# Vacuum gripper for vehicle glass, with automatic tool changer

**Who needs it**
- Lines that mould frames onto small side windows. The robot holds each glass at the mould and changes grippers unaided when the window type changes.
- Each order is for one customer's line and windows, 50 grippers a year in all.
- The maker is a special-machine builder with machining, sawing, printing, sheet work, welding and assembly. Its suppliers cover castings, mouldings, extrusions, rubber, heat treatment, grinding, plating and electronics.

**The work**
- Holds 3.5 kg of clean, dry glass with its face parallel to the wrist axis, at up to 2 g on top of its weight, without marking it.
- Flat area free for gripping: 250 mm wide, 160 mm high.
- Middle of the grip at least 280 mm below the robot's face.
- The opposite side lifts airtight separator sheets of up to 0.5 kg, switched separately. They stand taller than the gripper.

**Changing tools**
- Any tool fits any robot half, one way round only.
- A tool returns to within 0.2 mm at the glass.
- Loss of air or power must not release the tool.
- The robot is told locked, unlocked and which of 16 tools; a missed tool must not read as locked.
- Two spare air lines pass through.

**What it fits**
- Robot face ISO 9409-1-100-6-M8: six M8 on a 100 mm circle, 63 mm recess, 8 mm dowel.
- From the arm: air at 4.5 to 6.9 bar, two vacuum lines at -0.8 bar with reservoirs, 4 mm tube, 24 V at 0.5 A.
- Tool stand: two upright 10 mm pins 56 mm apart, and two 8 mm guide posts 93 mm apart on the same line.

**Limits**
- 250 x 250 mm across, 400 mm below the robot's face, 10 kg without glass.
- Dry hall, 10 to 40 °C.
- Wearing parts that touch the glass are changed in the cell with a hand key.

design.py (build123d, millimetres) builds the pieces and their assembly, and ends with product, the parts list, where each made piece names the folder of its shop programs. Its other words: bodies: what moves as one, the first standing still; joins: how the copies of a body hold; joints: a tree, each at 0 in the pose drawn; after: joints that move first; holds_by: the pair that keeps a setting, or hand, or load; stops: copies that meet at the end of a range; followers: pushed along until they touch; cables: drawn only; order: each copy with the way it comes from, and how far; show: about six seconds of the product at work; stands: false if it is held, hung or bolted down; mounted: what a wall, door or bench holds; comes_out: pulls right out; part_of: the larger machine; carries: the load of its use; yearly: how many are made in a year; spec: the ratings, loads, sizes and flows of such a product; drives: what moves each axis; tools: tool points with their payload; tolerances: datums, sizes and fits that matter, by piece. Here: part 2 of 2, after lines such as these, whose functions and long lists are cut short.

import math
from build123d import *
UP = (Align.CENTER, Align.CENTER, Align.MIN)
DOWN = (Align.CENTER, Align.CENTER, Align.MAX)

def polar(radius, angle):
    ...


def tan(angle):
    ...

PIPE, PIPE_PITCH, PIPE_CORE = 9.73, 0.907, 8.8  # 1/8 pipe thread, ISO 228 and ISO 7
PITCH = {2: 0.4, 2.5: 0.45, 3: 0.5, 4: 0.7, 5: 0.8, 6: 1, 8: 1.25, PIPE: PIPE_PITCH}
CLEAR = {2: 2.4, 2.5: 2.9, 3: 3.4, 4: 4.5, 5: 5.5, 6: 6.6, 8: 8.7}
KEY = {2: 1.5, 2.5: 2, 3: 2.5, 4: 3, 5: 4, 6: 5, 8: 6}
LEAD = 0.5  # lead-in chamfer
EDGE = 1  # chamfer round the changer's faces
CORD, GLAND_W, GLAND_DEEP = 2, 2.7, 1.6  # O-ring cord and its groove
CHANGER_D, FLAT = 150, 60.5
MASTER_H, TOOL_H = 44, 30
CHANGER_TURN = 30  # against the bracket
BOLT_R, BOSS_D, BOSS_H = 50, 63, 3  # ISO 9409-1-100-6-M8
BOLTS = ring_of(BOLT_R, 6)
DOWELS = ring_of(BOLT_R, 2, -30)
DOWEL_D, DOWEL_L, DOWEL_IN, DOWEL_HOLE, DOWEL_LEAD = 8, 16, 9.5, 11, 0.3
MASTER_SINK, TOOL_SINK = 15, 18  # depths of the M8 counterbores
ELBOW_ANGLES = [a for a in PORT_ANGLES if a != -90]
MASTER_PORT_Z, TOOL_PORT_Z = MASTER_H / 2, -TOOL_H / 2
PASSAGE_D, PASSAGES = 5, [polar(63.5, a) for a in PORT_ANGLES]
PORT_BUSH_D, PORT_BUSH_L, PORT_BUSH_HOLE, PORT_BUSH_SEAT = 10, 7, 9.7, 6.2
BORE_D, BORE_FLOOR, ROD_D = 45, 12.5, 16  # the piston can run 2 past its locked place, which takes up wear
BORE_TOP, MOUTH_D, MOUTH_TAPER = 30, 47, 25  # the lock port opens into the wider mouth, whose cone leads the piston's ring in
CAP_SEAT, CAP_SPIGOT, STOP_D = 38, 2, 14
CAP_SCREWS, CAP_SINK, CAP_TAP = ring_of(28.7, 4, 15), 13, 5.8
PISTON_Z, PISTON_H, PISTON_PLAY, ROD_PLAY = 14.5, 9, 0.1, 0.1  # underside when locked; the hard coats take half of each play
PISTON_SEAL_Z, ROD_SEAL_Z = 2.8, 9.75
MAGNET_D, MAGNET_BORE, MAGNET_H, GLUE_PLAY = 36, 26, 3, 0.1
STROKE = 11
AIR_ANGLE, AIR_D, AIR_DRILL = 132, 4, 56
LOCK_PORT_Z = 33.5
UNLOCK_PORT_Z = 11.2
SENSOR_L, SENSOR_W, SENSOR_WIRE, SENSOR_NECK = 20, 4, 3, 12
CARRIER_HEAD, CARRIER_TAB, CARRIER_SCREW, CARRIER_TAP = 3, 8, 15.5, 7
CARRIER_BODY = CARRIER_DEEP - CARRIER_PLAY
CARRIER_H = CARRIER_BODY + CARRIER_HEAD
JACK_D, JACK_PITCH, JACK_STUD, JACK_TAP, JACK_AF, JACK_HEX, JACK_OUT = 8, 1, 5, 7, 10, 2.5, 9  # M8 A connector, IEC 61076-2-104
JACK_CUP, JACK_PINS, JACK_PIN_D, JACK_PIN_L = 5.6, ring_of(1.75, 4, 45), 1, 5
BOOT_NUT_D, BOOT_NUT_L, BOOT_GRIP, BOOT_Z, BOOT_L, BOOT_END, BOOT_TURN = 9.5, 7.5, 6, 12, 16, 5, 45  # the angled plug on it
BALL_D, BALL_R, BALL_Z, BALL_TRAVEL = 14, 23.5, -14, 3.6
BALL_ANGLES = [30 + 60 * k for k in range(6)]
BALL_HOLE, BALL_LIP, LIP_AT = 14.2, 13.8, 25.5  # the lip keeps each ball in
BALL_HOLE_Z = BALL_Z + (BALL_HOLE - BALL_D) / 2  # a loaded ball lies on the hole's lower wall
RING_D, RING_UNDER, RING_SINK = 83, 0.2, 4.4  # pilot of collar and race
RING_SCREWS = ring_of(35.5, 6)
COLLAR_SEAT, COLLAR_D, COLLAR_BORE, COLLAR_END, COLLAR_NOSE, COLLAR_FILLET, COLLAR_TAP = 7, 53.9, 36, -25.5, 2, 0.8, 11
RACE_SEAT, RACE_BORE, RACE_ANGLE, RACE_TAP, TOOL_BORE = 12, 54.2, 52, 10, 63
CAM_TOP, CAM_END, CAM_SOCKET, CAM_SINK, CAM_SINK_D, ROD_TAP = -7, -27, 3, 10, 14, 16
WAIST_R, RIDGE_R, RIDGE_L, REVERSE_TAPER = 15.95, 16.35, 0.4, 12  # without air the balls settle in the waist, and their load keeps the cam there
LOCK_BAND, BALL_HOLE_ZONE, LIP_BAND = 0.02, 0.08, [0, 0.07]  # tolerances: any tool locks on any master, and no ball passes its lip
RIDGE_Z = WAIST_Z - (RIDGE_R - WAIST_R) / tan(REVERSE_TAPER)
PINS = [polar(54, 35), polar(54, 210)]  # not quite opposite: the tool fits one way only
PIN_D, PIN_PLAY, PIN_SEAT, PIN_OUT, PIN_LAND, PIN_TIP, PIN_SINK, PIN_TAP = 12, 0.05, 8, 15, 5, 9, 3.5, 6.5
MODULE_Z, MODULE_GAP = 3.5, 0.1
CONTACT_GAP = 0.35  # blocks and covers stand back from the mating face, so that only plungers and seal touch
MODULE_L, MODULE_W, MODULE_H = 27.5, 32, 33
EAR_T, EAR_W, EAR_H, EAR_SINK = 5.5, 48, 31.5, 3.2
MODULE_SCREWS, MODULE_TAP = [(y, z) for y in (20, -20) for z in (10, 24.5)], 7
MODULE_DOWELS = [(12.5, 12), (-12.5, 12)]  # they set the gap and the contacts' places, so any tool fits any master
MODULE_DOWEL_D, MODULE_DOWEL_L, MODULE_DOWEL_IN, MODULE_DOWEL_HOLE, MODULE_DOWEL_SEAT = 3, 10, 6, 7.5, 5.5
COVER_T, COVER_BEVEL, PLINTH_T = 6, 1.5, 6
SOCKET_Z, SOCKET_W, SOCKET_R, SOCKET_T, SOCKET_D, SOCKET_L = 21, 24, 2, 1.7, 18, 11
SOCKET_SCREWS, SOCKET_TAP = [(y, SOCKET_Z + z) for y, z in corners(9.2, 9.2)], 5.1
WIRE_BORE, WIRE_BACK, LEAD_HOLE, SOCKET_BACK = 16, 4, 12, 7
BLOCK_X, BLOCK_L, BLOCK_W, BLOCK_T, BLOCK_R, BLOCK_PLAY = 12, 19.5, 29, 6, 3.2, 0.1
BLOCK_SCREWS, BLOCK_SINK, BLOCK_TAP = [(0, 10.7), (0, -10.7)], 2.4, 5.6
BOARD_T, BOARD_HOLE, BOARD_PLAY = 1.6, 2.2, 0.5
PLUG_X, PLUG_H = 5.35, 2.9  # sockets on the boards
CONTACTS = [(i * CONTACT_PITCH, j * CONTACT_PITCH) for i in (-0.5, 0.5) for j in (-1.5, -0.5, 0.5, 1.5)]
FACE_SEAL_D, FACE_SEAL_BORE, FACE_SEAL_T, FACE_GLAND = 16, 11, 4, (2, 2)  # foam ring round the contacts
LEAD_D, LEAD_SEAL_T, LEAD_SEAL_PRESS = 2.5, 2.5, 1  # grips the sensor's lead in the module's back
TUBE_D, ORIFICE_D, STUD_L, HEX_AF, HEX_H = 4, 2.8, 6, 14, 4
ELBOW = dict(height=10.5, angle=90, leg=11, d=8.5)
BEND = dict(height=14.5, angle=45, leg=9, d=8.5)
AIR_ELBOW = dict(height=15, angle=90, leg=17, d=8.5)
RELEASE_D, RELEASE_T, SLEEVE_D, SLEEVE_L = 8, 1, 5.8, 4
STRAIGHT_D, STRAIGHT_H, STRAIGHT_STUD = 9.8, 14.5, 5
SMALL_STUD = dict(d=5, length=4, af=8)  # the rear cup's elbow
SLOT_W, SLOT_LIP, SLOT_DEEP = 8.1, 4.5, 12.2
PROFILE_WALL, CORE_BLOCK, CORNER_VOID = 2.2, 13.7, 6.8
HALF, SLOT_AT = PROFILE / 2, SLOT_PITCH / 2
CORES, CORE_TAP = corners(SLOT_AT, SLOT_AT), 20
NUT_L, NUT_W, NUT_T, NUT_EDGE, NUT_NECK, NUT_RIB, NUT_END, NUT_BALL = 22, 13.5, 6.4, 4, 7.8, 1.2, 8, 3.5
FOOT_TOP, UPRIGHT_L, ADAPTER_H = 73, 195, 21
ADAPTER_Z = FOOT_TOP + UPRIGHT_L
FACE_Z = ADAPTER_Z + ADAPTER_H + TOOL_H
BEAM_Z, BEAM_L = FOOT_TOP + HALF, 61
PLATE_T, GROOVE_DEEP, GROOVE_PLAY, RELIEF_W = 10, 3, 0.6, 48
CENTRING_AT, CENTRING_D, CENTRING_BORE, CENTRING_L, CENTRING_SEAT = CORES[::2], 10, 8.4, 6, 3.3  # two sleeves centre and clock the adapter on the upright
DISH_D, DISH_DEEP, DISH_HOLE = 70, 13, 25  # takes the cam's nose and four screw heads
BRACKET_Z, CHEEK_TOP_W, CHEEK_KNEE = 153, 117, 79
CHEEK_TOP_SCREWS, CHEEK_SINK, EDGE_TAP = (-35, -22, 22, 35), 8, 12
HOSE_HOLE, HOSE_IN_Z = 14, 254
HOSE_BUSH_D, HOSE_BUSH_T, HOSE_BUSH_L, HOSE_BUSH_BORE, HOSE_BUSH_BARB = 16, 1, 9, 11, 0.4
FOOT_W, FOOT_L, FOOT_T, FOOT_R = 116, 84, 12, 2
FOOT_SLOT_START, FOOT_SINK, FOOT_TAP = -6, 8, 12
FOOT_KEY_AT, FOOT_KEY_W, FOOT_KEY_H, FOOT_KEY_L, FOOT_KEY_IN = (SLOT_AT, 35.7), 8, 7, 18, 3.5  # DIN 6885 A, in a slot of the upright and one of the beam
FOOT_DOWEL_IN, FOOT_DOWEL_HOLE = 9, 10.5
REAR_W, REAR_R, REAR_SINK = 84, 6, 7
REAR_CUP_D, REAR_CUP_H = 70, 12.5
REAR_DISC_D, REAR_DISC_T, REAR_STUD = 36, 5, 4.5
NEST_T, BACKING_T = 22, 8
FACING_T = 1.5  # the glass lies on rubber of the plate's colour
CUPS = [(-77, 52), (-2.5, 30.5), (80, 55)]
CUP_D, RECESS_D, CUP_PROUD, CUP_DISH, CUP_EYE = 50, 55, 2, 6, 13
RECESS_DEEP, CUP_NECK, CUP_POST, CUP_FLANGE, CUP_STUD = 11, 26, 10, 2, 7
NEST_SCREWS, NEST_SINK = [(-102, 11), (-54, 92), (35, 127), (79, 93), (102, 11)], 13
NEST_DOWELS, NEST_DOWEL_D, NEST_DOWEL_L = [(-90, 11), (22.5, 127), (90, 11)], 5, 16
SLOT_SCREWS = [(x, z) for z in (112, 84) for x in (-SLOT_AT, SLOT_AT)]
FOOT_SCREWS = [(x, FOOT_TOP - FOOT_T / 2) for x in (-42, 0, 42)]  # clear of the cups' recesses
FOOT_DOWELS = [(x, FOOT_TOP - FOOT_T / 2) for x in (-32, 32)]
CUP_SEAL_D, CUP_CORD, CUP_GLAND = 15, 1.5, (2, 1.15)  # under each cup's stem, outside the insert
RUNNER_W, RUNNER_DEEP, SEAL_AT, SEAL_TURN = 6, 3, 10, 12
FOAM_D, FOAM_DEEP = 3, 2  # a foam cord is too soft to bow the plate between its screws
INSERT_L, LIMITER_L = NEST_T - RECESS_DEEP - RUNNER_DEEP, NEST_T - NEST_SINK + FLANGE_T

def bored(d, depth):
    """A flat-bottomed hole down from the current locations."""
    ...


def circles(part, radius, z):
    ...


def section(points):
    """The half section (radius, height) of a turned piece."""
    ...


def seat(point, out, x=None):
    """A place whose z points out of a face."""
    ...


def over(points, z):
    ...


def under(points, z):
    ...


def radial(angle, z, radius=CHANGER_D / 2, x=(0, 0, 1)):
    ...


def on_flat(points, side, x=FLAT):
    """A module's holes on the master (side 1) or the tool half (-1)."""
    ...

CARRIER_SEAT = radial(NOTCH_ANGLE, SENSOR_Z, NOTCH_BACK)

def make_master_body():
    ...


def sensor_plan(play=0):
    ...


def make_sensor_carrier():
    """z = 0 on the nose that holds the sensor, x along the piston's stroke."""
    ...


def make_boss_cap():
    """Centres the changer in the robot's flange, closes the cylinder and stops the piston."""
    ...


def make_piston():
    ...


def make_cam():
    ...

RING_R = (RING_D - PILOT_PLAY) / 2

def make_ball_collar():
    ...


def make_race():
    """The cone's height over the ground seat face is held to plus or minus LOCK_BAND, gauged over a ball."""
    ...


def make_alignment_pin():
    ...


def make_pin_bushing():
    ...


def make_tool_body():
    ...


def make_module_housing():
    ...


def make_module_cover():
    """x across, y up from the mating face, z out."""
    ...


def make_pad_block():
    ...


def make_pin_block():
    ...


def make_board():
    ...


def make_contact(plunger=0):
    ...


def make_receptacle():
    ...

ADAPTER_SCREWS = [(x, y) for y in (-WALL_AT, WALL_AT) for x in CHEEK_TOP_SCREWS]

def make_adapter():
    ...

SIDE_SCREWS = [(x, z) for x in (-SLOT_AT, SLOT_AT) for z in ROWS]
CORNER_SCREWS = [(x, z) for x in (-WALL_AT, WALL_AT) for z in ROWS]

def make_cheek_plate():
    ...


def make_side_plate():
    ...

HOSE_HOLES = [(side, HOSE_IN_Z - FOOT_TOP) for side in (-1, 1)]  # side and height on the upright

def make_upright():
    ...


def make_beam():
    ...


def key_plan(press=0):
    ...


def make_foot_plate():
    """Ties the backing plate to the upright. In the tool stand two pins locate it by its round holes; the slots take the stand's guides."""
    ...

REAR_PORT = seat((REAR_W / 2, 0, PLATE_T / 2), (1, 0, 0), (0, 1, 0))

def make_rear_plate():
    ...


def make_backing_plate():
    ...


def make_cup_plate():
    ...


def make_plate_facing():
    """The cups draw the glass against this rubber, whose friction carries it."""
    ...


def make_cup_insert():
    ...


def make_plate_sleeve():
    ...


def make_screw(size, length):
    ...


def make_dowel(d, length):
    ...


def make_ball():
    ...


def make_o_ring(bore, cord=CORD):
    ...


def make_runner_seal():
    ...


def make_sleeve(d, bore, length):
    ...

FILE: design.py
def make_hose_bush():
    """Two fingers rise from its far end and catch behind the wall."""
    r, catch, root = HOSE_HOLE / 2, -PROFILE_WALL - 0.1, 1 - HOSE_BUSH_L
    with BuildPart() as fingers:
        revolve(section([(r - 0.9, root), (r - 0.1, root), (r + HOSE_BUSH_BARB, catch), (r - 0.4, catch)]), Axis.Z)
        Box(2 * HOSE_HOLE, 4, HOSE_BUSH_L, align=DOWN, mode=Mode.INTERSECT)
    with BuildPart() as bush:
        Cylinder(HOSE_BUSH_D / 2, HOSE_BUSH_T, align=UP)
        Cylinder(r - 0.05, HOSE_BUSH_L, align=DOWN)
        Hole(HOSE_BUSH_BORE / 2)
        fillet(circles(bush, HOSE_BUSH_BORE / 2, HOSE_BUSH_T), 0.8)
        Box(2 * HOSE_HOLE, 5, -root, align=DOWN, mode=Mode.SUBTRACT)
        add(fingers.part)
    return bush.part


def make_lead_seal():
    with BuildPart() as seal:
        Cylinder((LEAD_HOLE + LEAD_SEAL_PRESS) / 2, LEAD_SEAL_T, align=DOWN)
        Hole(LEAD_D / 2)
    return seal.part


def make_sensor():
    with BuildPart() as sensor:
        extrude(sensor_plan(), SENSOR_W)
        Cylinder((SENSOR_WIRE - GLUE_PLAY) / 2, SENSOR_NECK, align=UP)  # sleeve round its wires
    return sensor.part


def make_sensor_jack():
    """It is turned until the angled plug points along the channel; then its lock nut is tightened on z = 0."""
    with BuildPart() as jack:
        with BuildSketch():
            RegularPolygon(JACK_AF / 2, 6, major_radius=False)
        extrude(amount=JACK_HEX)  # the lock nut, as one with the housing
        Cylinder(JACK_D / 2, JACK_OUT, align=UP)
        Cylinder(JACK_D / 2, JACK_STUD, align=DOWN)
        chamfer(jack.edges().sort_by(Axis.Z)[0], LEAD)
        with Locations((0, 0, JACK_OUT)):
            bored(JACK_CUP, BOOT_GRIP)
        with Locations(*over(JACK_PINS, JACK_OUT - BOOT_GRIP)):
            Cylinder(JACK_PIN_D / 2, JACK_PIN_L, align=UP)
    return jack.part


def make_plug_contacts():
    with BuildPart() as contacts:  # the four sockets and their wires as one
        Cylinder(JACK_CUP / 2 - 0.1, BOOT_Z + LEAD_D, align=UP)
        with Locations(seat((0, 0, BOOT_Z), (1, 0, 0))):
            Cylinder(LEAD_D / 2, BOOT_L, align=UP)
        with Locations(Rot(0, 0, -BOOT_TURN)):
            with Locations(*under(JACK_PINS, 0)):
                bored(JACK_PIN_D, BOOT_GRIP)
    return contacts.part


def make_sensor_plug():
    """z = 0 at the front of its coupling nut; the lead leaves along x."""
    with BuildPart() as plug:
        Cylinder(BOOT_NUT_D / 2, BOOT_NUT_L, align=UP)  # turns on the body
        Cylinder(JACK_D / 2, BOOT_Z + JACK_D / 2 + LEAD, align=UP)
        chamfer(plug.edges().sort_by(Axis.Z)[-1], LEAD)
        with Locations(seat((0, 0, BOOT_Z), (1, 0, 0))):
            Cone(JACK_D / 2 - LEAD, BOOT_END / 2, BOOT_L, align=UP)
        with Locations(*under([(0, 0)], 0)):
            bored(JACK_D, BOOT_GRIP)
        add(make_plug_contacts(), mode=Mode.SUBTRACT)
    return plug.part


def make_foot_key():
    with BuildPart() as key:
        extrude(key_plan(), FOOT_KEY_H)
        chamfer(key.edges().group_by(Axis.Z)[0] + key.edges().group_by(Axis.Z)[-1], DOWEL_LEAD)
    return key.part


def make_centring_sleeve():
    with BuildPart() as sleeve:
        add(make_sleeve(CENTRING_D, CENTRING_BORE, CENTRING_L))
        chamfer(circles(sleeve, CENTRING_D / 2, 0) + circles(sleeve, CENTRING_D / 2, -CENTRING_L), DOWEL_LEAD)
    return sleeve.part


def make_slot_nut(size):
    low = NUT_W / 2 - (NUT_T - NUT_EDGE)
    half = [(low, -NUT_T), (NUT_W / 2, -NUT_EDGE), (NUT_W / 2, 0), (NUT_NECK / 2, 0), (NUT_NECK / 2, NUT_RIB)]
    with BuildPart() as nut:
        with BuildSketch(Plane.YZ.offset(-NUT_END)):
            Polygon(*half, *[(-y, z) for y, z in reversed(half)], align=None)
        extrude(amount=NUT_L)
        with Locations((NUT_L - NUT_END - NUT_BALL / 2 - 0.6, 0, NUT_BALL / 2 + SLOT_LIP - SLOT_DEEP)):
            Sphere(NUT_BALL / 2)  # sprung against the groove's floor
        Hole(size / 2)
    return nut.part


def make_stud(d=PIPE, length=STUD_L, af=HEX_AF):
    """Hexagon and thread of a push-in fitting; it seats on z = 0."""
    with BuildPart() as stud:
        with BuildSketch():
            RegularPolygon(af / 2, 6, major_radius=False)
        extrude(amount=HEX_H)
        Cone(af / 2 + HEX_H / tan(30), af / 2 - 0.2, HEX_H, align=UP, mode=Mode.INTERSECT)
        Cylinder(d / 2, length, align=DOWN)
        chamfer(stud.edges().sort_by(Axis.Z)[0], LEAD)
        Hole(ORIFICE_D / 2)
    return stud.part


def mouth(height, angle, leg, d):
    """Where the tube enters an elbow's body."""
    z, x = polar(1, angle)
    return seat((leg * x, 0, height + leg * z), (x, 0, z), (0, 1, 0))


def make_elbow_body(height, angle, leg, d):
    end = mouth(height, angle, leg, d)
    with BuildPart() as body:
        with BuildLine() as way:
            Polyline((0, 0, HEX_H), (0, 0, height), end.position)
        with BuildSketch(Plane.XY.offset(HEX_H)):
            Circle(d / 2 if angle == 90 else d / 2 - 0.7)
            Circle(ORIFICE_D / 2, mode=Mode.SUBTRACT)
        sweep(path=way.wire(), transition=Transition.RIGHT if height < 12 else Transition.ROUND)
        with Locations(end):
            if angle < 90:
                Cylinder(d / 2, leg - 2, align=DOWN)
            bored(TUBE_D + 0.2, leg - 2)
            bored(SLEEVE_D, SLEEVE_L)
        with Locations(end * Pos(0, 0, 1 - SLEEVE_L)):
            bored(SLEEVE_D + 0.6, 1)
    return body.part


def make_release_ring():
    with BuildPart() as ring:
        Cylinder(RELEASE_D / 2, RELEASE_T, align=UP)
        Cylinder(SLEEVE_D / 2, SLEEVE_L, align=DOWN)
        with Locations((0, 0, 1 - SLEEVE_L)):
            Cylinder(SLEEVE_D / 2 + 0.3, 1, align=DOWN)  # barb
        Hole(TUBE_D / 2 + 0.1)
    return ring.part


def make_straight_fitting():
    with BuildPart() as fitting:
        add(make_stud(length=STRAIGHT_STUD))
        Cylinder(STRAIGHT_D / 2, STRAIGHT_H, align=UP)
        Hole(ORIFICE_D / 2)
        with Locations((0, 0, STRAIGHT_H)):
            bored(TUBE_D + 0.2, STRAIGHT_H - 2)
    return fitting.part


CUP_H = RECESS_DEEP + FACING_T + CUP_PROUD


def make_cup():
    """z = 0 on the recess's floor, the lip at CUP_H."""
    lip, eye = CUP_D / 2, CUP_H - CUP_DISH
    with BuildPart() as cup:
        with BuildSketch(Plane.XZ):
            with BuildLine():
                Polyline((lip, CUP_H), (lip, CUP_H - 0.8), (CUP_NECK / 2, eye - 1), (CUP_NECK / 2 + 2, eye - 4), (CUP_NECK / 2, CUP_FLANGE), (CUP_POST / 2, CUP_FLANGE),
                         (CUP_POST / 2, eye - 1.5), (CUP_EYE / 2, eye - 1.5), (CUP_EYE / 2, eye), (CUP_EYE / 2 + 3, eye + 0.5))
                RadiusArc((CUP_EYE / 2 + 3, eye + 0.5), (lip, CUP_H), -40)
            make_face()
        revolve(axis=Axis.Z)
    return cup.part


def make_cup_stem():
    eye = CUP_H - CUP_DISH
    with BuildPart() as stem:
        revolve(section([(2, -CUP_STUD), (PIPE / 2 - LEAD, -CUP_STUD), (PIPE / 2, LEAD - CUP_STUD), (PIPE / 2, 0), (CUP_NECK / 2 - 3, 0), (CUP_NECK / 2 - 3, CUP_FLANGE), (CUP_POST / 2, CUP_FLANGE),
                         (CUP_POST / 2, eye - 1.5), (CUP_EYE / 2, eye - 1.5), (CUP_EYE / 2, eye), (2, eye)]), Axis.Z)
        with BuildSketch(Plane.XY.offset(eye)):
            RegularPolygon(KEY[6] / 2, 6, major_radius=False)
        extrude(amount=-5, mode=Mode.SUBTRACT)
    return stem.part


def make_rear_cup():
    lip = REAR_CUP_D / 2
    with BuildPart() as cup:
        revolve(section([(3, REAR_DISC_T), (REAR_DISC_D / 2 + 2, REAR_DISC_T), (lip, REAR_CUP_H - 3), (lip, REAR_CUP_H), (lip - 1, REAR_CUP_H),
                         (REAR_DISC_D / 2, REAR_DISC_T + 3), (3, REAR_DISC_T + 3)]), Axis.Z)
    return cup.part


def make_rear_cup_disc():
    with BuildPart() as disc:
        Cylinder(REAR_DISC_D / 2, REAR_DISC_T, align=UP)
        Cylinder(PIPE / 2, REAR_STUD, align=DOWN)
        chamfer(disc.edges().sort_by(Axis.Z)[0], LEAD)
        with BuildSketch(Plane.XY.offset(REAR_DISC_T)):
            RegularPolygon(KEY[6] / 2, 6, major_radius=False)
        extrude(amount=-REAR_DISC_T - REAR_STUD, mode=Mode.SUBTRACT)
    return disc.part


# Places
CHANGER = Location((0, 0, FACE_Z), (0, 0, CHANGER_TURN))
MODULES = [CHANGER * Location((FLAT, 0, MODULE_Z), (flip, 0, 0)) for flip in (0, 180)]  # master, tool
BLOCKS = [m * Pos(BLOCK_X, 0, CONTACT_GAP) for m in MODULES]
COVERS = [m * seat((MODULE_L, 0, 0), (1, 0, 0), (0, 1, 0)) for m in MODULES]
ELBOWS = [CHANGER * radial(a, MASTER_PORT_Z) for a in ELBOW_ANGLES]
BENDS = [CHANGER * radial(a, TOOL_PORT_Z, x=(0, 0, -1)) for a in ELBOW_ANGLES]
AIR_ELBOWS = [CHANGER * radial(AIR_ANGLE, z, x=(*polar(1, AIR_ANGLE - 90), 0)) for z in (LOCK_PORT_Z, UNLOCK_PORT_Z)]
CARRIER = CHANGER * CARRIER_SEAT * Pos(0, 0, -CARRIER_BODY)
JACK = CARRIER * Pos(0, 0, CARRIER_H)
BOOT = JACK * Location((0, 0, JACK_OUT - BOOT_GRIP), (0, 0, BOOT_TURN))
BALLS = [CHANGER * radial(a, BALL_Z, BALL_R) for a in BALL_ANGLES]
ADAPTER = Pos(0, 0, ADAPTER_Z)
CHEEKS = [Rot(0, 0, a) * seat((0, -HALF, BRACKET_Z), (0, -1, 0), (1, 0, 0)) for a in (0, 180)]
SIDES = [Rot(0, 0, 90) * cheek for cheek in CHEEKS]
BACKING = seat((0, -HALF, 0), (0, -1, 0), (1, 0, 0))
NEST = BACKING * Pos(0, 0, BACKING_T)
CUP_SEATS = [NEST * at for at in over(CUPS, NEST_T - RECESS_DEEP)]
BEAM = seat((0, HALF, BEAM_Z), (0, 1, 0), (-1, 0, 0))
REAR = BEAM * Pos(0, 0, BEAM_L)
REAR_ELBOW = REAR * REAR_PORT
STRAIGHT = BACKING * under([CUPS[1]], 0)[0]
HOSE_BUSHES = [*[seat((0, side * HALF, FOOT_TOP + z), (0, side, 0)) for side, z in HOSE_HOLES], *under([(0, 0)], FOOT_TOP - FOOT_T)]
LEAD_SEAL = MODULES[0] * seat((WIRE_BACK, 0, SOCKET_Z), (1, 0, 0), (0, 1, 0))
IN_SLOT = Location((0, 0, -SLOT_LIP), (0, 0, 90))  # a nut under the lips, its long end up

if __name__ == "__main__":
    screw = {size: make_screw(*size) for size in [(2, 10), (2.5, 18), (3, 8), (3, 25), (3, 30), (4, 12), (4, 16), (5, 16), (5, 20), (6, 18), (6, 75), (8, 20), (8, 25), (8, 40)]}
    ball, pin, bushing, dowel, nest_dowel = make_ball(), make_alignment_pin(), make_pin_bushing(), make_dowel(DOWEL_D, DOWEL_L), make_dowel(NEST_DOWEL_D, NEST_DOWEL_L)
    port_bushing, module_dowel, centring = make_sleeve(PORT_BUSH_D, PASSAGE_D, PORT_BUSH_L), make_dowel(MODULE_DOWEL_D, MODULE_DOWEL_L), make_centring_sleeve()
    stud, release = make_stud(), make_release_ring()
    elbow, bend, air_elbow = make_elbow_body(**ELBOW), make_elbow_body(**BEND), make_elbow_body(**AIR_ELBOW)
    housing, cover, receptacle = make_module_housing(), make_module_cover(), make_receptacle()
    hose_bush, limiter, insert, cup_seal = make_hose_bush(), make_plate_sleeve(), make_cup_insert(), make_o_ring(CUP_SEAL_D, CUP_CORD)
    spring_pin, pad = make_contact(2 * CONTACT_GAP), make_contact()
    cheek, side, nut5, nut6, cup, stem = make_cheek_plate(), make_side_plate(), make_slot_nut(5), make_slot_nut(6), make_cup(), make_cup_stem()
    assembly = Compound(children=[
        CHANGER * make_master_body(),  # Master body-1
        CHANGER * make_boss_cap(),  # Boss cap-1
        CHANGER * Pos(0, 0, CAP_SEAT - GLAND_DEEP / 2) * make_o_ring(MOUTH_D),  # Cap seal-1
        *[CHANGER * at * screw[3, 30] for at in under(CAP_SCREWS, CAP_SINK)],  # Cap screw
        CHANGER * Pos(0, 0, ROD_SEAL_Z) * make_o_ring(ROD_D),  # Rod seal-1
        CHANGER * Pos(0, 0, PISTON_Z) * make_piston(),  # Piston-1
        CHANGER * Pos(0, 0, PISTON_Z + PISTON_SEAL_Z) * make_o_ring(BORE_D - 2 * CORD),  # Piston seal-1
        CHANGER * Pos(0, 0, PISTON_Z + PISTON_H) * make_sleeve(MAGNET_D, MAGNET_BORE, MAGNET_H),  # Piston magnet-1
        CHANGER * make_cam(),  # Cam-1
        CHANGER * under([(0, 0)], CAM_END + CAM_SINK)[0] * screw[8, 20],  # Cam screw-1
        CHANGER * make_ball_collar(),  # Ball collar-1
        *[at * ball for at in BALLS],  # Ball
        *[CHANGER * at * screw[4, 12] for at in under(RING_SCREWS, RING_UNDER + RING_SINK)],  # Collar screw
        *[CHANGER * at * pin for at in over(PINS, 0)],  # Alignment pin
        *[CHANGER * at * screw[3, 25] for at in under(PINS, PIN_SINK - PIN_OUT)],  # Pin screw
        *[CHANGER * at * port_bushing for at in over(PASSAGES, PORT_BUSH_SEAT)],  # Port bushing
        *[CHANGER * at * screw[8, 40] for at in under(BOLTS, MASTER_SINK)],  # Robot screw
        CHANGER * Pos(*DOWELS[0], MASTER_H - DOWEL_IN) * dowel,  # Robot dowel-1
        CARRIER * make_sensor_carrier(),  # Sensor carrier-1
        CARRIER * make_sensor(),  # Lock sensor-1
        CARRIER * Pos(CARRIER_SCREW, 0, CARRIER_H) * screw[3, 8],  # Carrier screw-1
        JACK * make_sensor_jack(),  # Sensor jack-1
        BOOT * make_sensor_plug(),  # Sensor plug-1
        BOOT * make_plug_contacts(),  # Sensor plug contacts-1
        *[at * stud for at in ELBOWS],  # Master elbow stud
        *[at * elbow for at in ELBOWS],  # Master elbow body
        *[at * mouth(**ELBOW) * release for at in ELBOWS],  # Master elbow ring
        *[at * stud for at in AIR_ELBOWS],  # Air elbow stud
        *[at * air_elbow for at in AIR_ELBOWS],  # Air elbow body
        *[at * mouth(**AIR_ELBOW) * release for at in AIR_ELBOWS],  # Air elbow ring
        *[at * housing for at in MODULES],  # Module housing
        LEAD_SEAL * make_lead_seal(),  # Lead seal-1
        *[at * cover for at in COVERS],  # Module cover
        *[at * Pos(0, SOCKET_Z, COVER_T + PLINTH_T) * receptacle for at in COVERS],  # Receptacle
        *[c * at * screw[2.5, 18] for c in COVERS for at in over(SOCKET_SCREWS, COVER_T + PLINTH_T + SOCKET_T)],  # Cover screw
        *[CHANGER * at * screw[3, 8] for half in (1, -1) for at in on_flat(MODULE_SCREWS, half, FLAT + EAR_T - EAR_SINK)],  # Module screw
        *[CHANGER * at * module_dowel for half in (1, -1) for at in on_flat(MODULE_DOWELS, half, FLAT - MODULE_DOWEL_IN)],  # Module dowel
        BLOCKS[0] * make_pin_block(),  # Pin block-1
        BLOCKS[1] * make_pad_block(),  # Pad block-1
        *[BLOCKS[0] * at * spring_pin for at in over(CONTACTS, 0)],  # Spring pin
        *[BLOCKS[1] * at * pad for at in over(CONTACTS, 0)],  # Contact pad
        BLOCKS[0] * Pos(0, 0, BLOCK_T) * make_board(),  # Master board-1
        BLOCKS[1] * Pos(0, 0, BLOCK_T) * make_board(),  # Tool board-1
        *[b * at * screw[2, 10] for b in BLOCKS for at in under(BLOCK_SCREWS, BLOCK_SINK)],  # Block screw
        BLOCKS[0] * Pos(0, 0, (FACE_GLAND[1] + FACE_SEAL_T) / 2 - CONTACT_GAP) * make_sleeve(FACE_SEAL_D, FACE_SEAL_BORE, FACE_SEAL_T),  # Contact seal-1
        CHANGER * make_tool_body(),  # Tool body-1
        CHANGER * make_race(),  # Race-1
        *[CHANGER * at * screw[4, 16] for at in over(RING_SCREWS, -RING_UNDER - RING_SINK)],  # Race screw
        *[CHANGER * at * bushing for at in over(PINS, 0)],  # Pin bushing
        *[CHANGER * at * screw[8, 25] for at in over(BOLTS, -TOOL_SINK)],  # Tool screw
        *[CHANGER * at * dowel for at in over(DOWELS, -TOOL_H - DOWEL_IN)],  # Tool dowel
        *[at * stud for at in BENDS],  # Tool elbow stud
        *[at * bend for at in BENDS],  # Tool elbow body
        *[at * mouth(**BEND) * release for at in BENDS],  # Tool elbow ring
        ADAPTER * make_adapter(),  # Adapter-1
        *[ADAPTER * at * screw[5, 20] for at in over(ADAPTER_SCREWS, ADAPTER_H - CHEEK_SINK)],  # Adapter screw
        *[ADAPTER * at * screw[8, 25] for at in over(CORES, ADAPTER_H - DISH_DEEP)],  # Upright screw
        *[ADAPTER * at * centring for at in over(CENTRING_AT, CENTRING_L / 2)],  # Centring sleeve
        Pos(0, 0, FOOT_TOP) * make_upright(),  # Upright-1
        *[at * cheek for at in CHEEKS],  # Cheek plate
        *[at * side for at in SIDES],  # Side plate
        *[c * at * screw[5, 20] for c in CHEEKS for at in over(SIDE_SCREWS, PLATE_T)],  # Cheek screw
        *[c * at * screw[5, 16] for c in CHEEKS for at in over(CORNER_SCREWS, PLATE_T)],  # Corner screw
        *[s * at * screw[5, 20] for s in SIDES for at in over(SIDE_SCREWS, PLATE_T)],  # Side screw
        *[p * at * IN_SLOT * nut5 for p in CHEEKS + SIDES for at in over(SIDE_SCREWS, 0)],  # Bracket nut
        Pos(0, 0, FOOT_TOP - FOOT_T) * make_foot_plate(),  # Foot plate-1
        *[at * screw[8, 20] for at in under(CORES, FOOT_TOP - FOOT_T + FOOT_SINK)],  # Foot screw
        Pos(*FOOT_KEY_AT, FOOT_TOP - FOOT_KEY_IN) * make_foot_key(),  # Foot key-1
        *[BACKING * at * nest_dowel for at in over(FOOT_DOWELS, -FOOT_DOWEL_IN)],  # Foot dowel
        *[at * hose_bush for at in HOSE_BUSHES],  # Hose bush
        BEAM * make_beam(),  # Beam-1
        REAR * make_rear_plate(),  # Rear plate-1
        *[REAR * at * screw[6, 75] for at in over(CORES, PLATE_T - REAR_SINK)],  # Beam screw
        *[BEAM * at * IN_SLOT * nut6 for at in over(CORES, 0)],  # Beam nut
        REAR * Pos(0, 0, PLATE_T) * make_rear_cup_disc(),  # Rear cup disc-1
        REAR * Pos(0, 0, PLATE_T) * make_rear_cup(),  # Rear cup-1
        REAR_ELBOW * make_stud(**SMALL_STUD),  # Rear elbow stud-1
        REAR_ELBOW * elbow,  # Rear elbow body-1
        REAR_ELBOW * mouth(**ELBOW) * release,  # Rear elbow ring-1
        BACKING * make_backing_plate(),  # Backing plate-1
        *[BACKING * at * screw[6, 18] for at in over(SLOT_SCREWS + FOOT_SCREWS, BACKING_T)],  # Backing screw
        *[BACKING * at * IN_SLOT * nut6 for at in over(SLOT_SCREWS, 0)],  # Backing nut
        STRAIGHT * make_straight_fitting(),  # Straight fitting-1
        *[BACKING * at * nest_dowel for at in over(NEST_DOWELS, 0)],  # Plate dowel
        NEST * Pos(0, 0, FOAM_DEEP / 2) * make_runner_seal(),  # Runner seal-1
        NEST * make_cup_plate(),  # Cup plate-1
        NEST * Pos(0, 0, NEST_T) * make_plate_facing(),  # Plate facing-1
        *[NEST * at * limiter for at in under(NEST_SCREWS, LIMITER_L)],  # Plate sleeve
        *[NEST * at * screw[6, 18] for at in over(NEST_SCREWS, LIMITER_L)],  # Plate screw
        *[NEST * at * insert for at in over(CUPS, RUNNER_DEEP)],  # Cup insert
        *[at * Pos(0, 0, -CUP_GLAND[1] / 2) * cup_seal for at in CUP_SEATS],  # Cup seal
        *[at * stem for at in CUP_SEATS],  # Cup stem
        *[at * cup for at in CUP_SEATS],  # Cup
    ])


def made(folder, material, finish):
    return {"folder": folder, "material": material, "finish": finish}


def cap_screw(size, finish="zinc steel", **more):
    """Class 8.8 or better, fitted with medium threadlocker."""
    return {"bought": f"ISO4762 {size}", "finish": finish, **more}


def thread(d, start, end, male=True, pitch=None):
    return [{"male": male, "d": d, "pitch": pitch or PITCH[d], "from": [0, 0, start], "to": [0, 0, end]}]


def fitting(name, title, d=PIPE, length=STUD_L, grams=7):
    return {f"{name} stud": {"bought": title, "material": "brass", "finish": "brass", "grams": grams, "threads": thread(d, 0, -length)},
            f"{name} body": {"bought": title, "material": "pbt", "finish": "#b4b6b8 plastic", "grams": 1.5},
            f"{name} ring": {"bought": title, "material": "pom", "finish": "#e08a30 plastic", "grams": 0.1}}


def slot_nut(size):
    return {"bought": f"T-slot nut for profile, slot 8, M{size}, drop-in with ball, steel", "material": "mild steel", "finish": "zinc steel", "grams": 14,
            "threads": thread(size, NUT_RIB, -NUT_T, male=False)}


def names(piece, last, first=1):
    return [f"{piece}-{k}" for k in range(first, last + 1)]


def point(place, *local):
    return [round(v, 3) for v in (place * Pos(*(local or (0, 0, 0)))).position]


def way(place, *local):
    return [round(v, 5) for v in (place * Pos(*(local or (0, 0, 1)))).position - place.position]


def put(copies, direction=None, travel=30, **more):
    copies = [copies] if isinstance(copies, str) else copies
    return {"put": copies, "from": list(direction), "travel": travel, **more} if direction else {"put": copies, **more}


def elbow_parts(name, k):
    return [f"{name} {part}-{k}" for part in ("stud", "body", "ring")]


def module_steps(k, half, block, contact):
    """Builds and wires one module aside, then sets it on its dowels and screws it to its flat."""
    inward, out = way(MODULES[k]), way(COVERS[k])
    toward_face = [-v for v in inward]
    return [{"group": f"{half} contacts", "steps": [put(f"{half} board-1"), put(names(contact, 8), toward_face, 12), put(f"{block}-1", toward_face, 10)]},
            {"group": f"{half} module", "steps": [
                put(f"Module housing-{k + 1}"), *([put("Lead seal-1", [-v for v in out], 10)] if half == "Master" else []),
                put(f"@{half} contacts", toward_face, 20), put(names("Block screw", 2 * k + 2, 2 * k + 1), toward_face, 20),
                put(f"Module cover-{k + 1}", out, 15), put(f"Receptacle-{k + 1}", out, 15), put(names("Cover screw", 4 * k + 4, 4 * k + 1), out)]},
            put(names("Module dowel", 2 * k + 2, 2 * k + 1), out, 10), put(f"@{half} module", out), put(names("Module screw", 4 * k + 4, 4 * k + 1), out, 60)]


def module_parts(k):
    counts = {"Module housing": 1, "Module cover": 1, "Receptacle": 1, "Cover screw": 4, "Module screw": 4, "Block screw": 2, "Module dowel": 2}
    return [name for piece, count in counts.items() for name in names(piece, count * k, count * (k - 1) + 1)]


def cheek_steps(k):
    """Lays a cheek on the upright, slides it up into the adapter's groove and screws it to both."""
    out = way(CHEEKS[k - 1])
    return [put(f"Cheek plate-{k}", path=[[0, 0, -2 * GROOVE_DEEP], [15 * v for v in out]]),
            put(names("Adapter screw", 4 * k, 4 * k - 3), ABOVE, 35), put(names("Cheek screw", 4 * k, 4 * k - 3), out)]


ALUMINIUM, EXTRUDED, ACETAL, TOOL_STEEL, BRASS = "aluminium 6061-T6", "aluminium 6063-T6", "acetal (POM)", "tool steel O1", "brass C360"
BEARING_STEEL, ABS, NITRILE = "bearing steel 100Cr6", "ABS", "rubber NBR"
ORANGE, BLACK, CLEAR_ANODISED = "#b96a22 anodised aluminium", "#1c1c1e anodised aluminium", "aluminium"
FRONT_CUP = "vacuum suction cup 50 mm, flat, polyurethane, G1/8 male with hexagon socket, 145 N at -0.8 bar"
BACK_CUP = "vacuum suction cup 70 mm, flat, low, nitrile, G1/8 male with sealing ring and hexagon socket, 250 N at -0.8 bar"
SENSOR_PLUG = "moulded cable plug M8 A, 4 sockets, angled, on a 2.5 mm lead with a keyed 4-way end, 30 V 1 A"
ABOVE, BELOW, FRONT, BACK = (0, 0, 1), (0, 0, -1), (0, -1, 0), (0, 1, 0)

PISTON_PARTS = ["Piston-1", "Piston seal-1", "Piston magnet-1", "Cam-1", "Cam screw-1"]
TOOL_PARTS = [*[f"{piece}-1" for piece in ("Tool body", "Race", "Pad block", "Tool board", "Adapter", "Upright", "Foot plate", "Beam", "Rear plate", "Rear cup disc", "Rear cup",
                                           "Foot key", "Backing plate", "Straight fitting", "Runner seal", "Cup plate", "Plate facing")], *module_parts(2), *elbow_parts("Rear elbow", 1),
              *[name for piece, count in {"Race screw": 6, "Pin bushing": 2, "Tool screw": 6, "Tool dowel": 2, "Tool elbow stud": 4, "Tool elbow body": 4, "Tool elbow ring": 4, "Contact pad": 8,
                                          "Adapter screw": 8, "Upright screw": 4, "Cheek plate": 2, "Side plate": 2, "Cheek screw": 8, "Corner screw": 8, "Side screw": 8, "Bracket nut": 16, "Foot screw": 4,
                                          "Beam screw": 4, "Beam nut": 4, "Backing screw": 7, "Backing nut": 4, "Centring sleeve": 2, "Foot dowel": 2, "Plate dowel": 3, "Plate screw": 5,
                                          "Plate sleeve": 5, "Cup insert": 3, "Cup seal": 3, "Hose bush": 3, "Cup stem": 3, "Cup": 3}.items() for name in names(piece, count)]]
PARTING = 45  # how far the tool is drawn off the master
VACUUM = 0.8  # bar; glass is airtight
PAYLOAD = 3.5  # kg on the upright face: 434 N of suction, all on rubber at friction 0.5, hold 217 N, over six times its weight
WORLD = Location()
HOSE_AT, HOSE_BEND = 2.8, 20  # beside the upright's middle
HOSE_LOOP = [(100.4, 287.7, 90), (95.7, 277.8, 40)]  # round the adapter's rim: radius, height and fall toward the axis
HOSE_FALL = (-15, 80, 225), (-0.5, 0.4, -1)  # the rear hose, behind the bracket
HARNESS_D = 2.5  # loose wires as one bundle


def stop(body, place, at, heading):
    length = math.hypot(*heading)
    return [body, point(place, *at), way(place, *[v / length for v in heading])]


def ball_holes(radius, d, **band):
    return [{"at": point(radial(a, BALL_HOLE_Z, radius)), "d": d, **band} for a in BALL_ANGLES]


def ring_seat(z):
    """The floor that carries the collar or the race, held from the coupling face; an alignment pin clocks it."""
    return {"datums": [[0, -BOLT_R, 0], [RING_D / 2, 0, z / 2], point(Pos(*PINS[0], z / 2))], "features": [{"at": [0, RING_R - EDGE, z], "place": LOCK_BAND}]}


def tube_end(elbow, shape, heading):
    """The stretch of a tube that lies in an elbow, outward (ABOVE) or inward (BELOW)."""
    return [stop("tool", elbow * mouth(**shape), (0, 0, z), heading) for z in (-SLEEVE_L, RELEASE_T)[::heading[2]]]


def hose(k, x, *onward):
    """From a tool elbow, round the adapter's rim and through the front cheek's notch."""
    facing = Rot(0, 0, ELBOW_ANGLES[k] + CHANGER_TURN)
    loop = [stop("tool", facing, (radius, 0, height), (polar(-1, fall)[0], 0, polar(-1, fall)[1])) for radius, height, fall in HOSE_LOOP]
    return {"d": TUBE_D, "finish": "#d4d6da plastic", "through": [*tube_end(BENDS[k], BEND, ABOVE), *loop, stop("tool", WORLD, (x, -HALF - PLATE_T, HOSE_IN_Z), BACK), *onward]}


def front_hose():
    """Down the upright's hollow and out through the foot plate."""
    return hose(0, -HOSE_AT, stop("tool", WORLD, (-HOSE_AT, -HOSE_BEND, HOSE_IN_Z), BACK), stop("tool", WORLD, (-HOSE_AT, 0, HOSE_IN_Z - HOSE_BEND), BELOW),
                stop("tool", WORLD, (CUPS[1][0], 0, CUPS[1][1] + HOSE_BEND), BELOW), *[stop("tool", STRAIGHT, (0, 0, z), BELOW) for z in (STRAIGHT_H, HEX_H)])


def rear_hose():
    """Straight through the upright, and down in the open to the rear plate's edge."""
    return hose(1, HOSE_AT, stop("tool", WORLD, (HOSE_AT, HALF + PLATE_T, HOSE_IN_Z), BACK), stop("tool", WORLD, *HOSE_FALL), *tube_end(REAR_ELBOW, ELBOW, BELOW))


def sensor_wires():
    """From the sensor's sleeve to the back of the jack, shut inside the carrier."""
    return {"d": LEAD_D, "finish": "grey plastic", "through": [stop("master", CARRIER, (0, 0, SENSOR_NECK), ABOVE), stop("master", JACK, (0, 0, -JACK_STUD), ABOVE)]}


def sensor_lead(*through):
    """The module's own lead: from its angled plug, along the channel and through the module's back to the board."""
    return {"d": LEAD_D, "finish": "black rubber",
            "through": [stop("master", BOOT, (BOOT_L, 0, BOOT_Z), (1, 0, 0)), *[stop("master", CHANGER, *at) for at in through],
                        stop("master", LEAD_SEAL, (0, 0, -LEAD_SEAL_T / 2), ABOVE), stop("master", BLOCKS[0], (PLUG_X, 0, BLOCK_T + BOARD_T + PLUG_H), BELOW)]}


def harness(k, body, x):
    """From a board's socket to the back of its receptacle."""
    return {"d": HARNESS_D, "finish": "grey plastic",
            "through": [stop(body, BLOCKS[k], (x, 0, BLOCK_T + BOARD_T + PLUG_H), ABOVE), stop(body, MODULES[k], (BLOCK_X + x + 10, 0, SOCKET_Z), (1, 0, 0)),
                        stop(body, COVERS[k], (0, SOCKET_Z, COVER_T + PLINTH_T - SOCKET_BACK), ABOVE)]}


product = {
    "name": "Vacuum gripper with tool changer",
    "yearly": 50,
    "pieces": {
        "Master body": made("master_body", ALUMINIUM, ORANGE),
        "Boss cap": made("boss_cap", ALUMINIUM, BLACK),
        "Piston": made("piston", ALUMINIUM, "#55564f anodised aluminium"),
        "Sensor carrier": made("sensor_carrier", ALUMINIUM, BLACK),
        "Cam": made("cam", BEARING_STEEL, "blackened steel"),
        "Ball collar": made("ball_collar", BEARING_STEEL, "blackened steel"),
        "Race": made("race", BEARING_STEEL, "blackened steel"),
        "Alignment pin": made("alignment_pin", TOOL_STEEL, "blackened steel"),
        "Pin bushing": made("pin_bushing", TOOL_STEEL, "blackened steel"),
        "Tool body": made("tool_body", ALUMINIUM, ORANGE),
        "Module housing": made("module_housing", ALUMINIUM, BLACK),
        "Module cover": made("module_cover", ALUMINIUM, BLACK),
        "Pin block": made("pin_block", ACETAL, "black plastic"),
        "Pad block": made("pad_block", ACETAL, "black plastic"),
        "Master board": made("master_board", "FR4", "green plastic"),
        "Tool board": made("tool_board", "FR4", "green plastic"),
        "Adapter": made("adapter", ALUMINIUM, CLEAR_ANODISED),
        "Cheek plate": made("cheek_plate", ALUMINIUM, CLEAR_ANODISED),
        "Side plate": made("side_plate", ALUMINIUM, CLEAR_ANODISED),
        "Upright": made("upright", EXTRUDED, "#a2a2a8 anodised aluminium"),
        "Beam": made("beam", EXTRUDED, "#a2a2a8 anodised aluminium"),
        "Foot plate": made("foot_plate", ALUMINIUM, CLEAR_ANODISED),
        "Rear plate": made("rear_plate", ALUMINIUM, CLEAR_ANODISED),
        "Backing plate": made("backing_plate", ALUMINIUM, "#77777b anodised aluminium"),
        "Cup plate": made("cup_plate", ABS, "#8a8b8f plastic"),
        "Plate facing": made("plate_facing", NITRILE, "#8a8b8f rubber"),
        "Cup insert": made("cup_insert", BRASS, "brass"),
        "Plate sleeve": made("plate_sleeve", BRASS, "brass"),
        "Ball": {"bought": f"BALL {BALL_D}"},
        "Cap seal": {"bought": f"ORING {MOUTH_D}x{CORD}"},
        "Rod seal": {"bought": f"ORING {ROD_D}x{CORD}"},
        "Piston seal": {"bought": f"ORING {BORE_D - 2 * CORD}x{CORD}"},
        "Contact seal": {"bought": f"closed-cell nitrile foam ring {FACE_SEAL_D} x {FACE_SEAL_BORE} x {FACE_SEAL_T}", "material": "foam", "finish": "black rubber", "grams": 0.1},
        "Cup seal": {"bought": f"ORING {CUP_SEAL_D}x{CUP_CORD}"},
        "Runner seal": {"bought": "closed-cell EPDM foam cord 3 mm, 390 long, glued into a ring", "material": "foam", "finish": "black rubber", "grams": 1.2},
        "Port bushing": {"bought": "rubber port bushing 10 x 5 x 7, nitrile, 60 Shore A", "material": "rubber NBR", "finish": "black rubber", "grams": 0.5},
        "Hose bush": {"bought": "snap-in grommet bush for a 14 mm hole, bore 11, nylon", "material": "PA6", "finish": "light grey plastic", "grams": 0.4},
        "Lead seal": {"bought": "slit sealing insert for a 12 mm bore and one 2.5 mm lead, nitrile", "material": "rubber NBR", "finish": "black rubber", "grams": 0.3},
        "Piston magnet": {"bought": "ring magnet 36 x 26 x 3, magnetised along, bonded neodymium", "material": "neodymium", "finish": "dark grey paint", "grams": 9},
        "Lock sensor": {"bought": "magnetic position sensor for a 4 mm C-slot, 20 long, IO-Link, two taught PNP windows, repeats to 0.1 mm, 24 V 20 mA",
                        "material": "PA6", "finish": "black plastic", "grams": 0.6},
        "Sensor jack": {"bought": "circular connector M8 A, 4 pins, panel, screw-in M8 x 1, positionable, with lock nut, 30 V 3 A", "material": "brass", "finish": "nickel", "grams": 4,
                        "threads": thread(JACK_D, 0, -JACK_STUD, pitch=JACK_PITCH) + thread(JACK_D, JACK_HEX, JACK_OUT, pitch=JACK_PITCH)},
        "Sensor plug": {"bought": SENSOR_PLUG, "material": "TPU", "finish": "black plastic", "grams": 3.5, "threads": thread(JACK_D, 0, BOOT_GRIP, male=False, pitch=JACK_PITCH)},
        "Sensor plug contacts": {"bought": SENSOR_PLUG, "material": "brass", "finish": "gold", "grams": 0.5},
        "Receptacle": {"bought": "circular bayonet connector, square flange, 18 mm barrel, 10 pins, 60 V 3 A", "material": "aluminium", "finish": "black paint", "grams": 10},
        "Spring pin": {"bought": "spring-loaded contact pin 1.5 mm, gold plated, 1.4 mm stroke, 2 A", "material": "brass", "finish": "gold", "grams": 0.1},
        "Contact pad": {"bought": "target contact pin 1.5 mm, gold plated, 2 A", "material": "brass", "finish": "gold", "grams": 0.1},
        **fitting("Master elbow", "miniature push-in elbow R1/8 with coated thread, 4 mm tube, swivelling, 10 bar"),
        **fitting("Tool elbow", "push-in 45 degree elbow R1/8 with coated thread, 4 mm tube, swivelling, 10 bar"),
        **fitting("Rear elbow", "miniature push-in elbow M5 with sealing ring, 4 mm tube, swivelling, 10 bar", SMALL_STUD["d"], SMALL_STUD["length"], 2),
        **fitting("Air elbow", "extended push-in elbow R1/8 with coated thread, 4 mm tube, swivelling, 10 bar"),
        "Straight fitting": {"bought": "push-in fitting G1/8 short with sealing ring, 4 mm tube, straight, 10 bar", "material": "brass", "finish": "nickel", "grams": 11, "threads": thread(PIPE, 0, -STRAIGHT_STUD)},
        "Cup stem": {"bought": FRONT_CUP, "material": "aluminium", "finish": "#70727c anodised aluminium", "grams": 5, "threads": thread(PIPE, 0, -CUP_STUD)},
        "Cup": {"bought": FRONT_CUP, "material": "polyurethane rubber", "finish": "#7f7cb4 rubber", "grams": 8},
        "Rear cup disc": {"bought": BACK_CUP, "material": "aluminium", "finish": "aluminium", "grams": 9, "threads": thread(PIPE, 0, -REAR_STUD)},
        "Rear cup": {"bought": BACK_CUP, "material": "nitrile rubber", "finish": "black rubber", "grams": 16},
        "Robot screw": cap_screw("M8x40", "blackened steel", hosted=True),
        "Cap screw": cap_screw("M3x30"), "Cam screw": cap_screw("M8x20"), "Collar screw": cap_screw("M4x12"), "Race screw": cap_screw("M4x16"), "Pin screw": cap_screw("M3x25"), "Carrier screw": cap_screw("M3x8"),
        "Cover screw": cap_screw("M2.5x18", "blackened steel"), "Module screw": cap_screw("M3x8", "blackened steel"), "Block screw": cap_screw("M2x10"),
        "Tool screw": cap_screw("M8x25"), "Adapter screw": cap_screw("M5x20"), "Upright screw": cap_screw("M8x25"), "Cheek screw": cap_screw("M5x20"), "Side screw": cap_screw("M5x20"),
        "Foot screw": cap_screw("M8x20"), "Beam screw": cap_screw("M6x75"), "Backing screw": cap_screw("M6x18"), "Corner screw": cap_screw("M5x16"),
        "Plate screw": cap_screw("M6x18"),  # these alone go in dry, with a nylon patch (DIN 267-28), to spare the ABS; 8 N m
        "Bracket nut": slot_nut(5), "Beam nut": slot_nut(6), "Backing nut": slot_nut(6),
        "Robot dowel": {"bought": "ISO2338 8x16"}, "Tool dowel": {"bought": "ISO2338 8x16"}, "Plate dowel": {"bought": "ISO2338 5x16"},
        "Foot dowel": {"bought": "ISO2338 5x16"}, "Module dowel": {"bought": "ISO2338 3x10"},
        "Foot key": {"bought": "parallel key DIN6885 A 8 x 7 x 18, steel C45", "material": "steel C45", "finish": "bright steel", "grams": 7.1},
        "Centring sleeve": {"bought": "centring sleeve 10 x 8.4 x 6, ground", "material": "stainless steel", "finish": "stainless steel", "grams": 1.1},
    },
    "bodies": {"master": ["Master body-1"], "piston": PISTON_PARTS, **{f"ball {k}": [f"Ball-{k}"] for k in range(1, 7)}, "tool": TOOL_PARTS},
    "joins": [["Piston magnet-1", "Piston-1", "glue"], ["Robot dowel-1", "Master body-1", "press"],
              ["Lock sensor-1", "Sensor carrier-1", "glue"], ["Plate facing-1", "Cup plate-1", "glue"],
              ["Rear cup-1", "Rear cup disc-1", "glue"],  # vulcanised on by the cup's maker
              *[[name, "Master body-1", "press"] for name in names("Port bushing", 5)],
              *[[name, "Tool body-1", "press"] for name in names("Pin bushing", 2)],
              *[[name, "Adapter-1", "press"] for name in names("Tool dowel", 2)],
              *[[name, "Backing plate-1", "press"] for name in names("Plate dowel", 3)],
              *[[name, "Foot plate-1", "press"] for name in [*names("Foot dowel", 2), "Foot key-1"]],
              *[[name, "Adapter-1", "press"] for name in names("Centring sleeve", 2)],
              *[[name, body, "press"] for name, body in zip(names("Module dowel", 4), ["Master body-1"] * 2 + ["Tool body-1"] * 2)],
              *[[name, "Master board-1", "solder"] for name in names("Spring pin", 8)],
              *[[name, "Tool board-1", "solder"] for name in names("Contact pad", 8)],
              *[[name, "Cup plate-1", "press"] for name in names("Plate sleeve", 5)],
              *[[name, "Cup plate-1", "press"] for name in names("Cup insert", 3)],
              ["Hose bush-1", "Upright-1", "snap"], ["Hose bush-2", "Upright-1", "snap"], ["Hose bush-3", "Foot plate-1", "snap"], ["Lead seal-1", "Module housing-1", "press"],
              ["Contact seal-1", "Pin block-1", "press"]],  # that ring is pushed into a narrower groove
    "joints": [
        # With no tool on, piston and balls run on past 0, by 2 and 0.4, until the piston meets the cylinder's floor
        {"name": "lock", "type": "slide", "on": "master", "moves": "piston", "at": point(CHANGER, 0, 0, PISTON_Z), "axis": ABOVE, "range": [0, STROKE]},
        *[{"name": f"ball {k}", "type": "slide", "on": "master", "moves": f"ball {k}", "at": point(at), "axis": way(at), "range": [-BALL_TRAVEL, 0]} for k, at in enumerate(BALLS, 1)],
        {"name": "coupling", "type": "slide", "on": "master", "moves": "tool", "at": point(CHANGER), "axis": BELOW, "range": [0, PARTING], "after": {"lock": STROKE},
         "comes_out": True, "holds_by": ["Ball-1", "Race-1"]}],
    "stops": [{"joint": "lock", "at": STROKE, "between": ["Piston-1", "Boss cap-1"]}, {"joint": "coupling", "at": 0, "between": ["Tool body-1", "Master body-1"]}],
    "followers": [{"joint": f"ball {k}", "between": [f"Ball-{k}", "Cam-1"], "toward": -1} for k in range(1, 7)],  # no spring: the race's cone pushes them in as the tool parts
    "drives": [{"joint": "lock", "by": ["Master body-1", "Piston-1"], "rated": 1034, "peak": 1095, "speed": 100}],  # 45 mm bore at 6.5 and 6.9 bar; unlocking has an eighth less
    "tools": [{"on": "Cup plate-1", "at": point(NEST, 0, 46, NEST_T + FACING_T), "payload_kg": PAYLOAD}],
    # Supply: the robot's 24 V, 0.5 A sensor rail enters at Receptacle-1, pins 1 and 10, and passes the master board's resettable fuse.
    # Lock sensor-1, 20 mA, reads the magnet's place along the stroke. LOCKED is on only within 1 of 0, so not with a missed tool (-2) nor in the cam's waist (2.1);
    # UNLOCKED is on from 10.5. Its lead is plugged to J3 of the master board on the bench and to Sensor jack-1 in the open notch; the harness takes both signals to the robot.
    # Eight spring pins take 24 V, 0 V, four lines of tool number and two signals to the tool board, and its harness goes on to Receptacle-2.
    # Air: a pressure booster on the arm, set to 6.5 bar, feeds a bistable 5/2 valve there and through it the two air elbows; the controller unlocks only in the tool stand.
    # A pressure switch between booster and valve is on a robot input: the robot stops below 6 bar.
    # Vacuum: -0.8 bar from two compact ejectors on the arm, one for the front cups and one for the rear cup. Each has a non-return valve, a 0.5 l reservoir and a vacuum
    # switch on a robot input: the robot lifts only beyond -0.75 bar, and stops and sets the glass down at -0.6. The other three ports are spare, and the arm's own lines are left out.
    # Stop circuit: the cell's stop cuts the valves' coils. They stay where they are, so lock and vacuum are kept. Without air the cam's waist holds the tool, and the reservoirs the glass.
    "cables": [front_hose(), rear_hose(), sensor_wires(),
               sensor_lead(((33.5, 52.5, 37.5), (1, -0.75, 0)), ((49.5, 33, 37), (0.6, -1, 0)), ((57, 18, 34.8), (0.05, -1, -0.4)), ((57, 7.5, 28.7), (0.2, -1, -0.6))),
               harness(0, "master", -PLUG_X), harness(1, "tool", PLUG_X)],
    "order": [
        # The collar stands still with its balls in grease until the cam is in it and keeps them
        put("Ball collar-1"), *[put(f"Ball-{k}", path=[way(at, 0, 0, -BALL_R), [0, 0, 35]]) for k, at in enumerate(BALLS, 1)],
        {"group": "cylinder", "steps": [
            put("Master body-1"), put("Robot dowel-1", ABOVE, 15), put("Rod seal-1", BELOW),
            {"group": "piston", "steps": [put("Piston-1"), put("Piston magnet-1", ABOVE, 10), put("Piston seal-1", ABOVE, 10)]},
            put("@piston", ABOVE, 60), put("Cam-1", BELOW), put("Cam screw-1", BELOW),
            put("Cap seal-1", ABOVE, 15), put("Boss cap-1", ABOVE, 20), put(names("Cap screw", 4), BELOW, 50)]},
        put("@cylinder", ABOVE, 40), put(names("Collar screw", 6), BELOW, 50),
        put(names("Alignment pin", 2), BELOW), put(names("Pin screw", 2), BELOW, 40), put(names("Port bushing", 5), BELOW, 15),
        {"group": "sensor", "steps": [put("Sensor carrier-1"), put("Lock sensor-1", way(CARRIER, 0, 0, -1), 20), put("Sensor jack-1", way(CARRIER), 10)]},
        put("@sensor", way(CARRIER), 55), put("Carrier screw-1", way(CARRIER), 40),
        *[put(elbow_parts("Master elbow", k), way(at), 15) for k, at in enumerate(ELBOWS, 1)],
        *[put(elbow_parts("Air elbow", k), way(at), 15) for k, at in enumerate(AIR_ELBOWS, 1)],
        *module_steps(0, "Master", "Pin block", "Spring pin"), put("Contact seal-1", BELOW, 10), put(["Sensor plug-1", "Sensor plug contacts-1"], way(BOOT)),
        put(names("Robot screw", 6), BELOW, 60),
        {"group": "tool", "steps": [
            put("Upright-1"), put("Hose bush-1", FRONT, 15), put("Hose bush-2", BACK, 15),
            put(names("Backing nut", 2), BELOW, 60), put(names("Backing nut", 4, 3), BELOW, 60), put(names("Beam nut", 2), BELOW, 75), put(names("Beam nut", 4, 3), BELOW, 60),
            put(names("Bracket nut", 16)[::2], ABOVE, 115), put(names("Bracket nut", 16)[1::2], ABOVE, 80),
            {"group": "adapter", "steps": [put("Adapter-1"), put(names("Tool dowel", 2), ABOVE, 15), put(names("Centring sleeve", 2), BELOW, 10)]},
            put("@adapter", ABOVE), put(names("Upright screw", 4), ABOVE, 50),
            *cheek_steps(1), *[put(f"Side plate-{k}", way(at), 25) for k, at in enumerate(SIDES, 1)], put(names("Corner screw", 4), FRONT),
            *[put(names("Side screw", 4 * k, 4 * k - 3), way(at)) for k, at in enumerate(SIDES, 1)], *cheek_steps(2), put(names("Corner screw", 8, 5), BACK),
            # Foot and backing plate are dowelled into one angle, which seats on the upright's end and front face
            {"group": "foot", "steps": [
                put("Foot plate-1"), put("Foot key-1", ABOVE, 10), put(names("Foot dowel", 2), FRONT, 15), put("Hose bush-3", BELOW, 15),
                {"group": "backing", "steps": [put("Backing plate-1"), put("Straight fitting-1", BACK, 10), put(names("Plate dowel", 3), FRONT, 15)]},
                put("@backing", FRONT, 40), put(names("Backing screw", 7, 5), FRONT)]},
            put("@foot", BELOW, 80), put(names("Backing screw", 4), FRONT), put(names("Foot screw", 4), BELOW, 90),
            put("Beam-1", BACK), put("Rear plate-1", BACK), put(names("Beam screw", 4), BACK, 95), put(["Rear cup disc-1", "Rear cup-1"], BACK, 10),
            put(elbow_parts("Rear elbow", 1), way(REAR_ELBOW), 15),
            {"group": "nest", "steps": [put("Cup plate-1"), put(names("Plate sleeve", 5), FRONT), put(names("Cup insert", 3), BACK, 15), put("Plate facing-1", FRONT, 10),
                                        put("Runner seal-1", BACK, 10), put(names("Cup seal", 3), FRONT)]},
            put("@nest", FRONT), put(names("Plate screw", 5), FRONT, 40), *[put([f"Cup stem-{k}", f"Cup-{k}"], FRONT) for k in (1, 2, 3)],
            {"group": "tool half", "steps": [put("Tool body-1"), put(names("Pin bushing", 2), ABOVE, 20), put("Race-1", ABOVE, 20), put(names("Race screw", 6), ABOVE)]},
            put("@tool half", ABOVE, 20), put(names("Tool screw", 6), ABOVE, 50),
            *[put(elbow_parts("Tool elbow", k), way(at), 15) for k, at in enumerate(BENDS, 1)],
            *module_steps(1, "Tool", "Pad block", "Contact pad")]},
        put("@tool", BELOW, PARTING, aside={**{name: [0, 0, STROKE] for name in PISTON_PARTS}, **{f"Ball-{k}": way(at, 0, 0, -BALL_TRAVEL) for k, at in enumerate(BALLS, 1)}})],
    "show": [{"move": {"lock": STROKE}, "seconds": 1}, {"move": {"coupling": PARTING}, "seconds": 1.5}, {"move": {"coupling": 0}, "seconds": 1.5}, {"move": {"lock": 0}, "seconds": 1}],
    "tolerances": {
        "Master body": ring_seat(COLLAR_SEAT), "Tool body": ring_seat(-RACE_SEAT),
        "Ball collar": {"datums": [[0, RING_R - EDGE, COLLAR_SEAT], [RING_R, 0, COLLAR_SEAT / 2], point(Pos(*RING_SCREWS[0]), CLEAR[4] / 2, 0, COLLAR_SEAT - EDGE)],
                        "features": [*ball_holes(BALL_R, BALL_HOLE, size="H9", position=BALL_HOLE_ZONE, ra=0.8), *ball_holes(LIP_AT + LEAD / 2, BALL_LIP, size=LIP_BAND)]},
        "Cam": {"features": [{"at": point(WORLD, RIDGE_R, 0, RIDGE_Z - RIDGE_L / 2), "size": "h6"}]}},
    "stands": False,
    "mounted": ["Master body-1", *names("Robot screw", 6)],
    "part_of": "six-axis industrial robot",
    "carries": [{"on": ["Cup plate-1"], "newtons": 3 * 9.81 * PAYLOAD}],  # the glass at 2 g on top of its weight
    "spec": {
        "grams": 7500,
        "size": [224, 220, 374], "volts": 24,
        "mates": [["Master body-1", f"PCD {2 * BOLT_R}"], ["Tool body-1", f"PCD {2 * BOLT_R}"], ["Master body-1", "G1/8"], ["Tool body-1", "G1/8"]],
        "loads": [{"in": "Master body-1", "bar": 6.9}],
        "work": [{"drive": "lock", "by": "fluid", "out": "ball 1", "travel": BALL_TRAVEL, "rated": 1034}],
        # All flows but the cylinder's two are vacuum
        "flows": [*[{"of": "air", "bar": 6.5, "in": point(at * mouth(**AIR_ELBOW), 0, 0, -SLEEVE_L), "out": point(CHANGER, *polar(BORE_D / 2 - 3, AIR_ANGLE), z), "bore": 2.5}
                    for at, z in zip(AIR_ELBOWS, (LOCK_PORT_Z, BORE_FLOOR + 0.5))],
                  *[{"of": "air", "bar": VACUUM, "in": point(a * mouth(**ELBOW), 0, 0, -SLEEVE_L), "out": point(b * mouth(**BEND), 0, 0, -SLEEVE_L), "bore": 2.5} for a, b in zip(ELBOWS[:2], BENDS)],
                  *[{"of": "air", "bar": VACUUM, "in": point(at, 0, 0, CUP_H - CUP_DISH - 1), "out": point(STRAIGHT, 0, 0, STRAIGHT_H - 1), "bore": 2.5} for at in CUP_SEATS],
                  {"of": "air", "bar": VACUUM, "in": point(REAR, 0, 0, PLATE_T + REAR_DISC_T), "out": point(REAR_ELBOW * mouth(**ELBOW), 0, 0, -SLEEVE_L), "bore": 2.5}]},
}
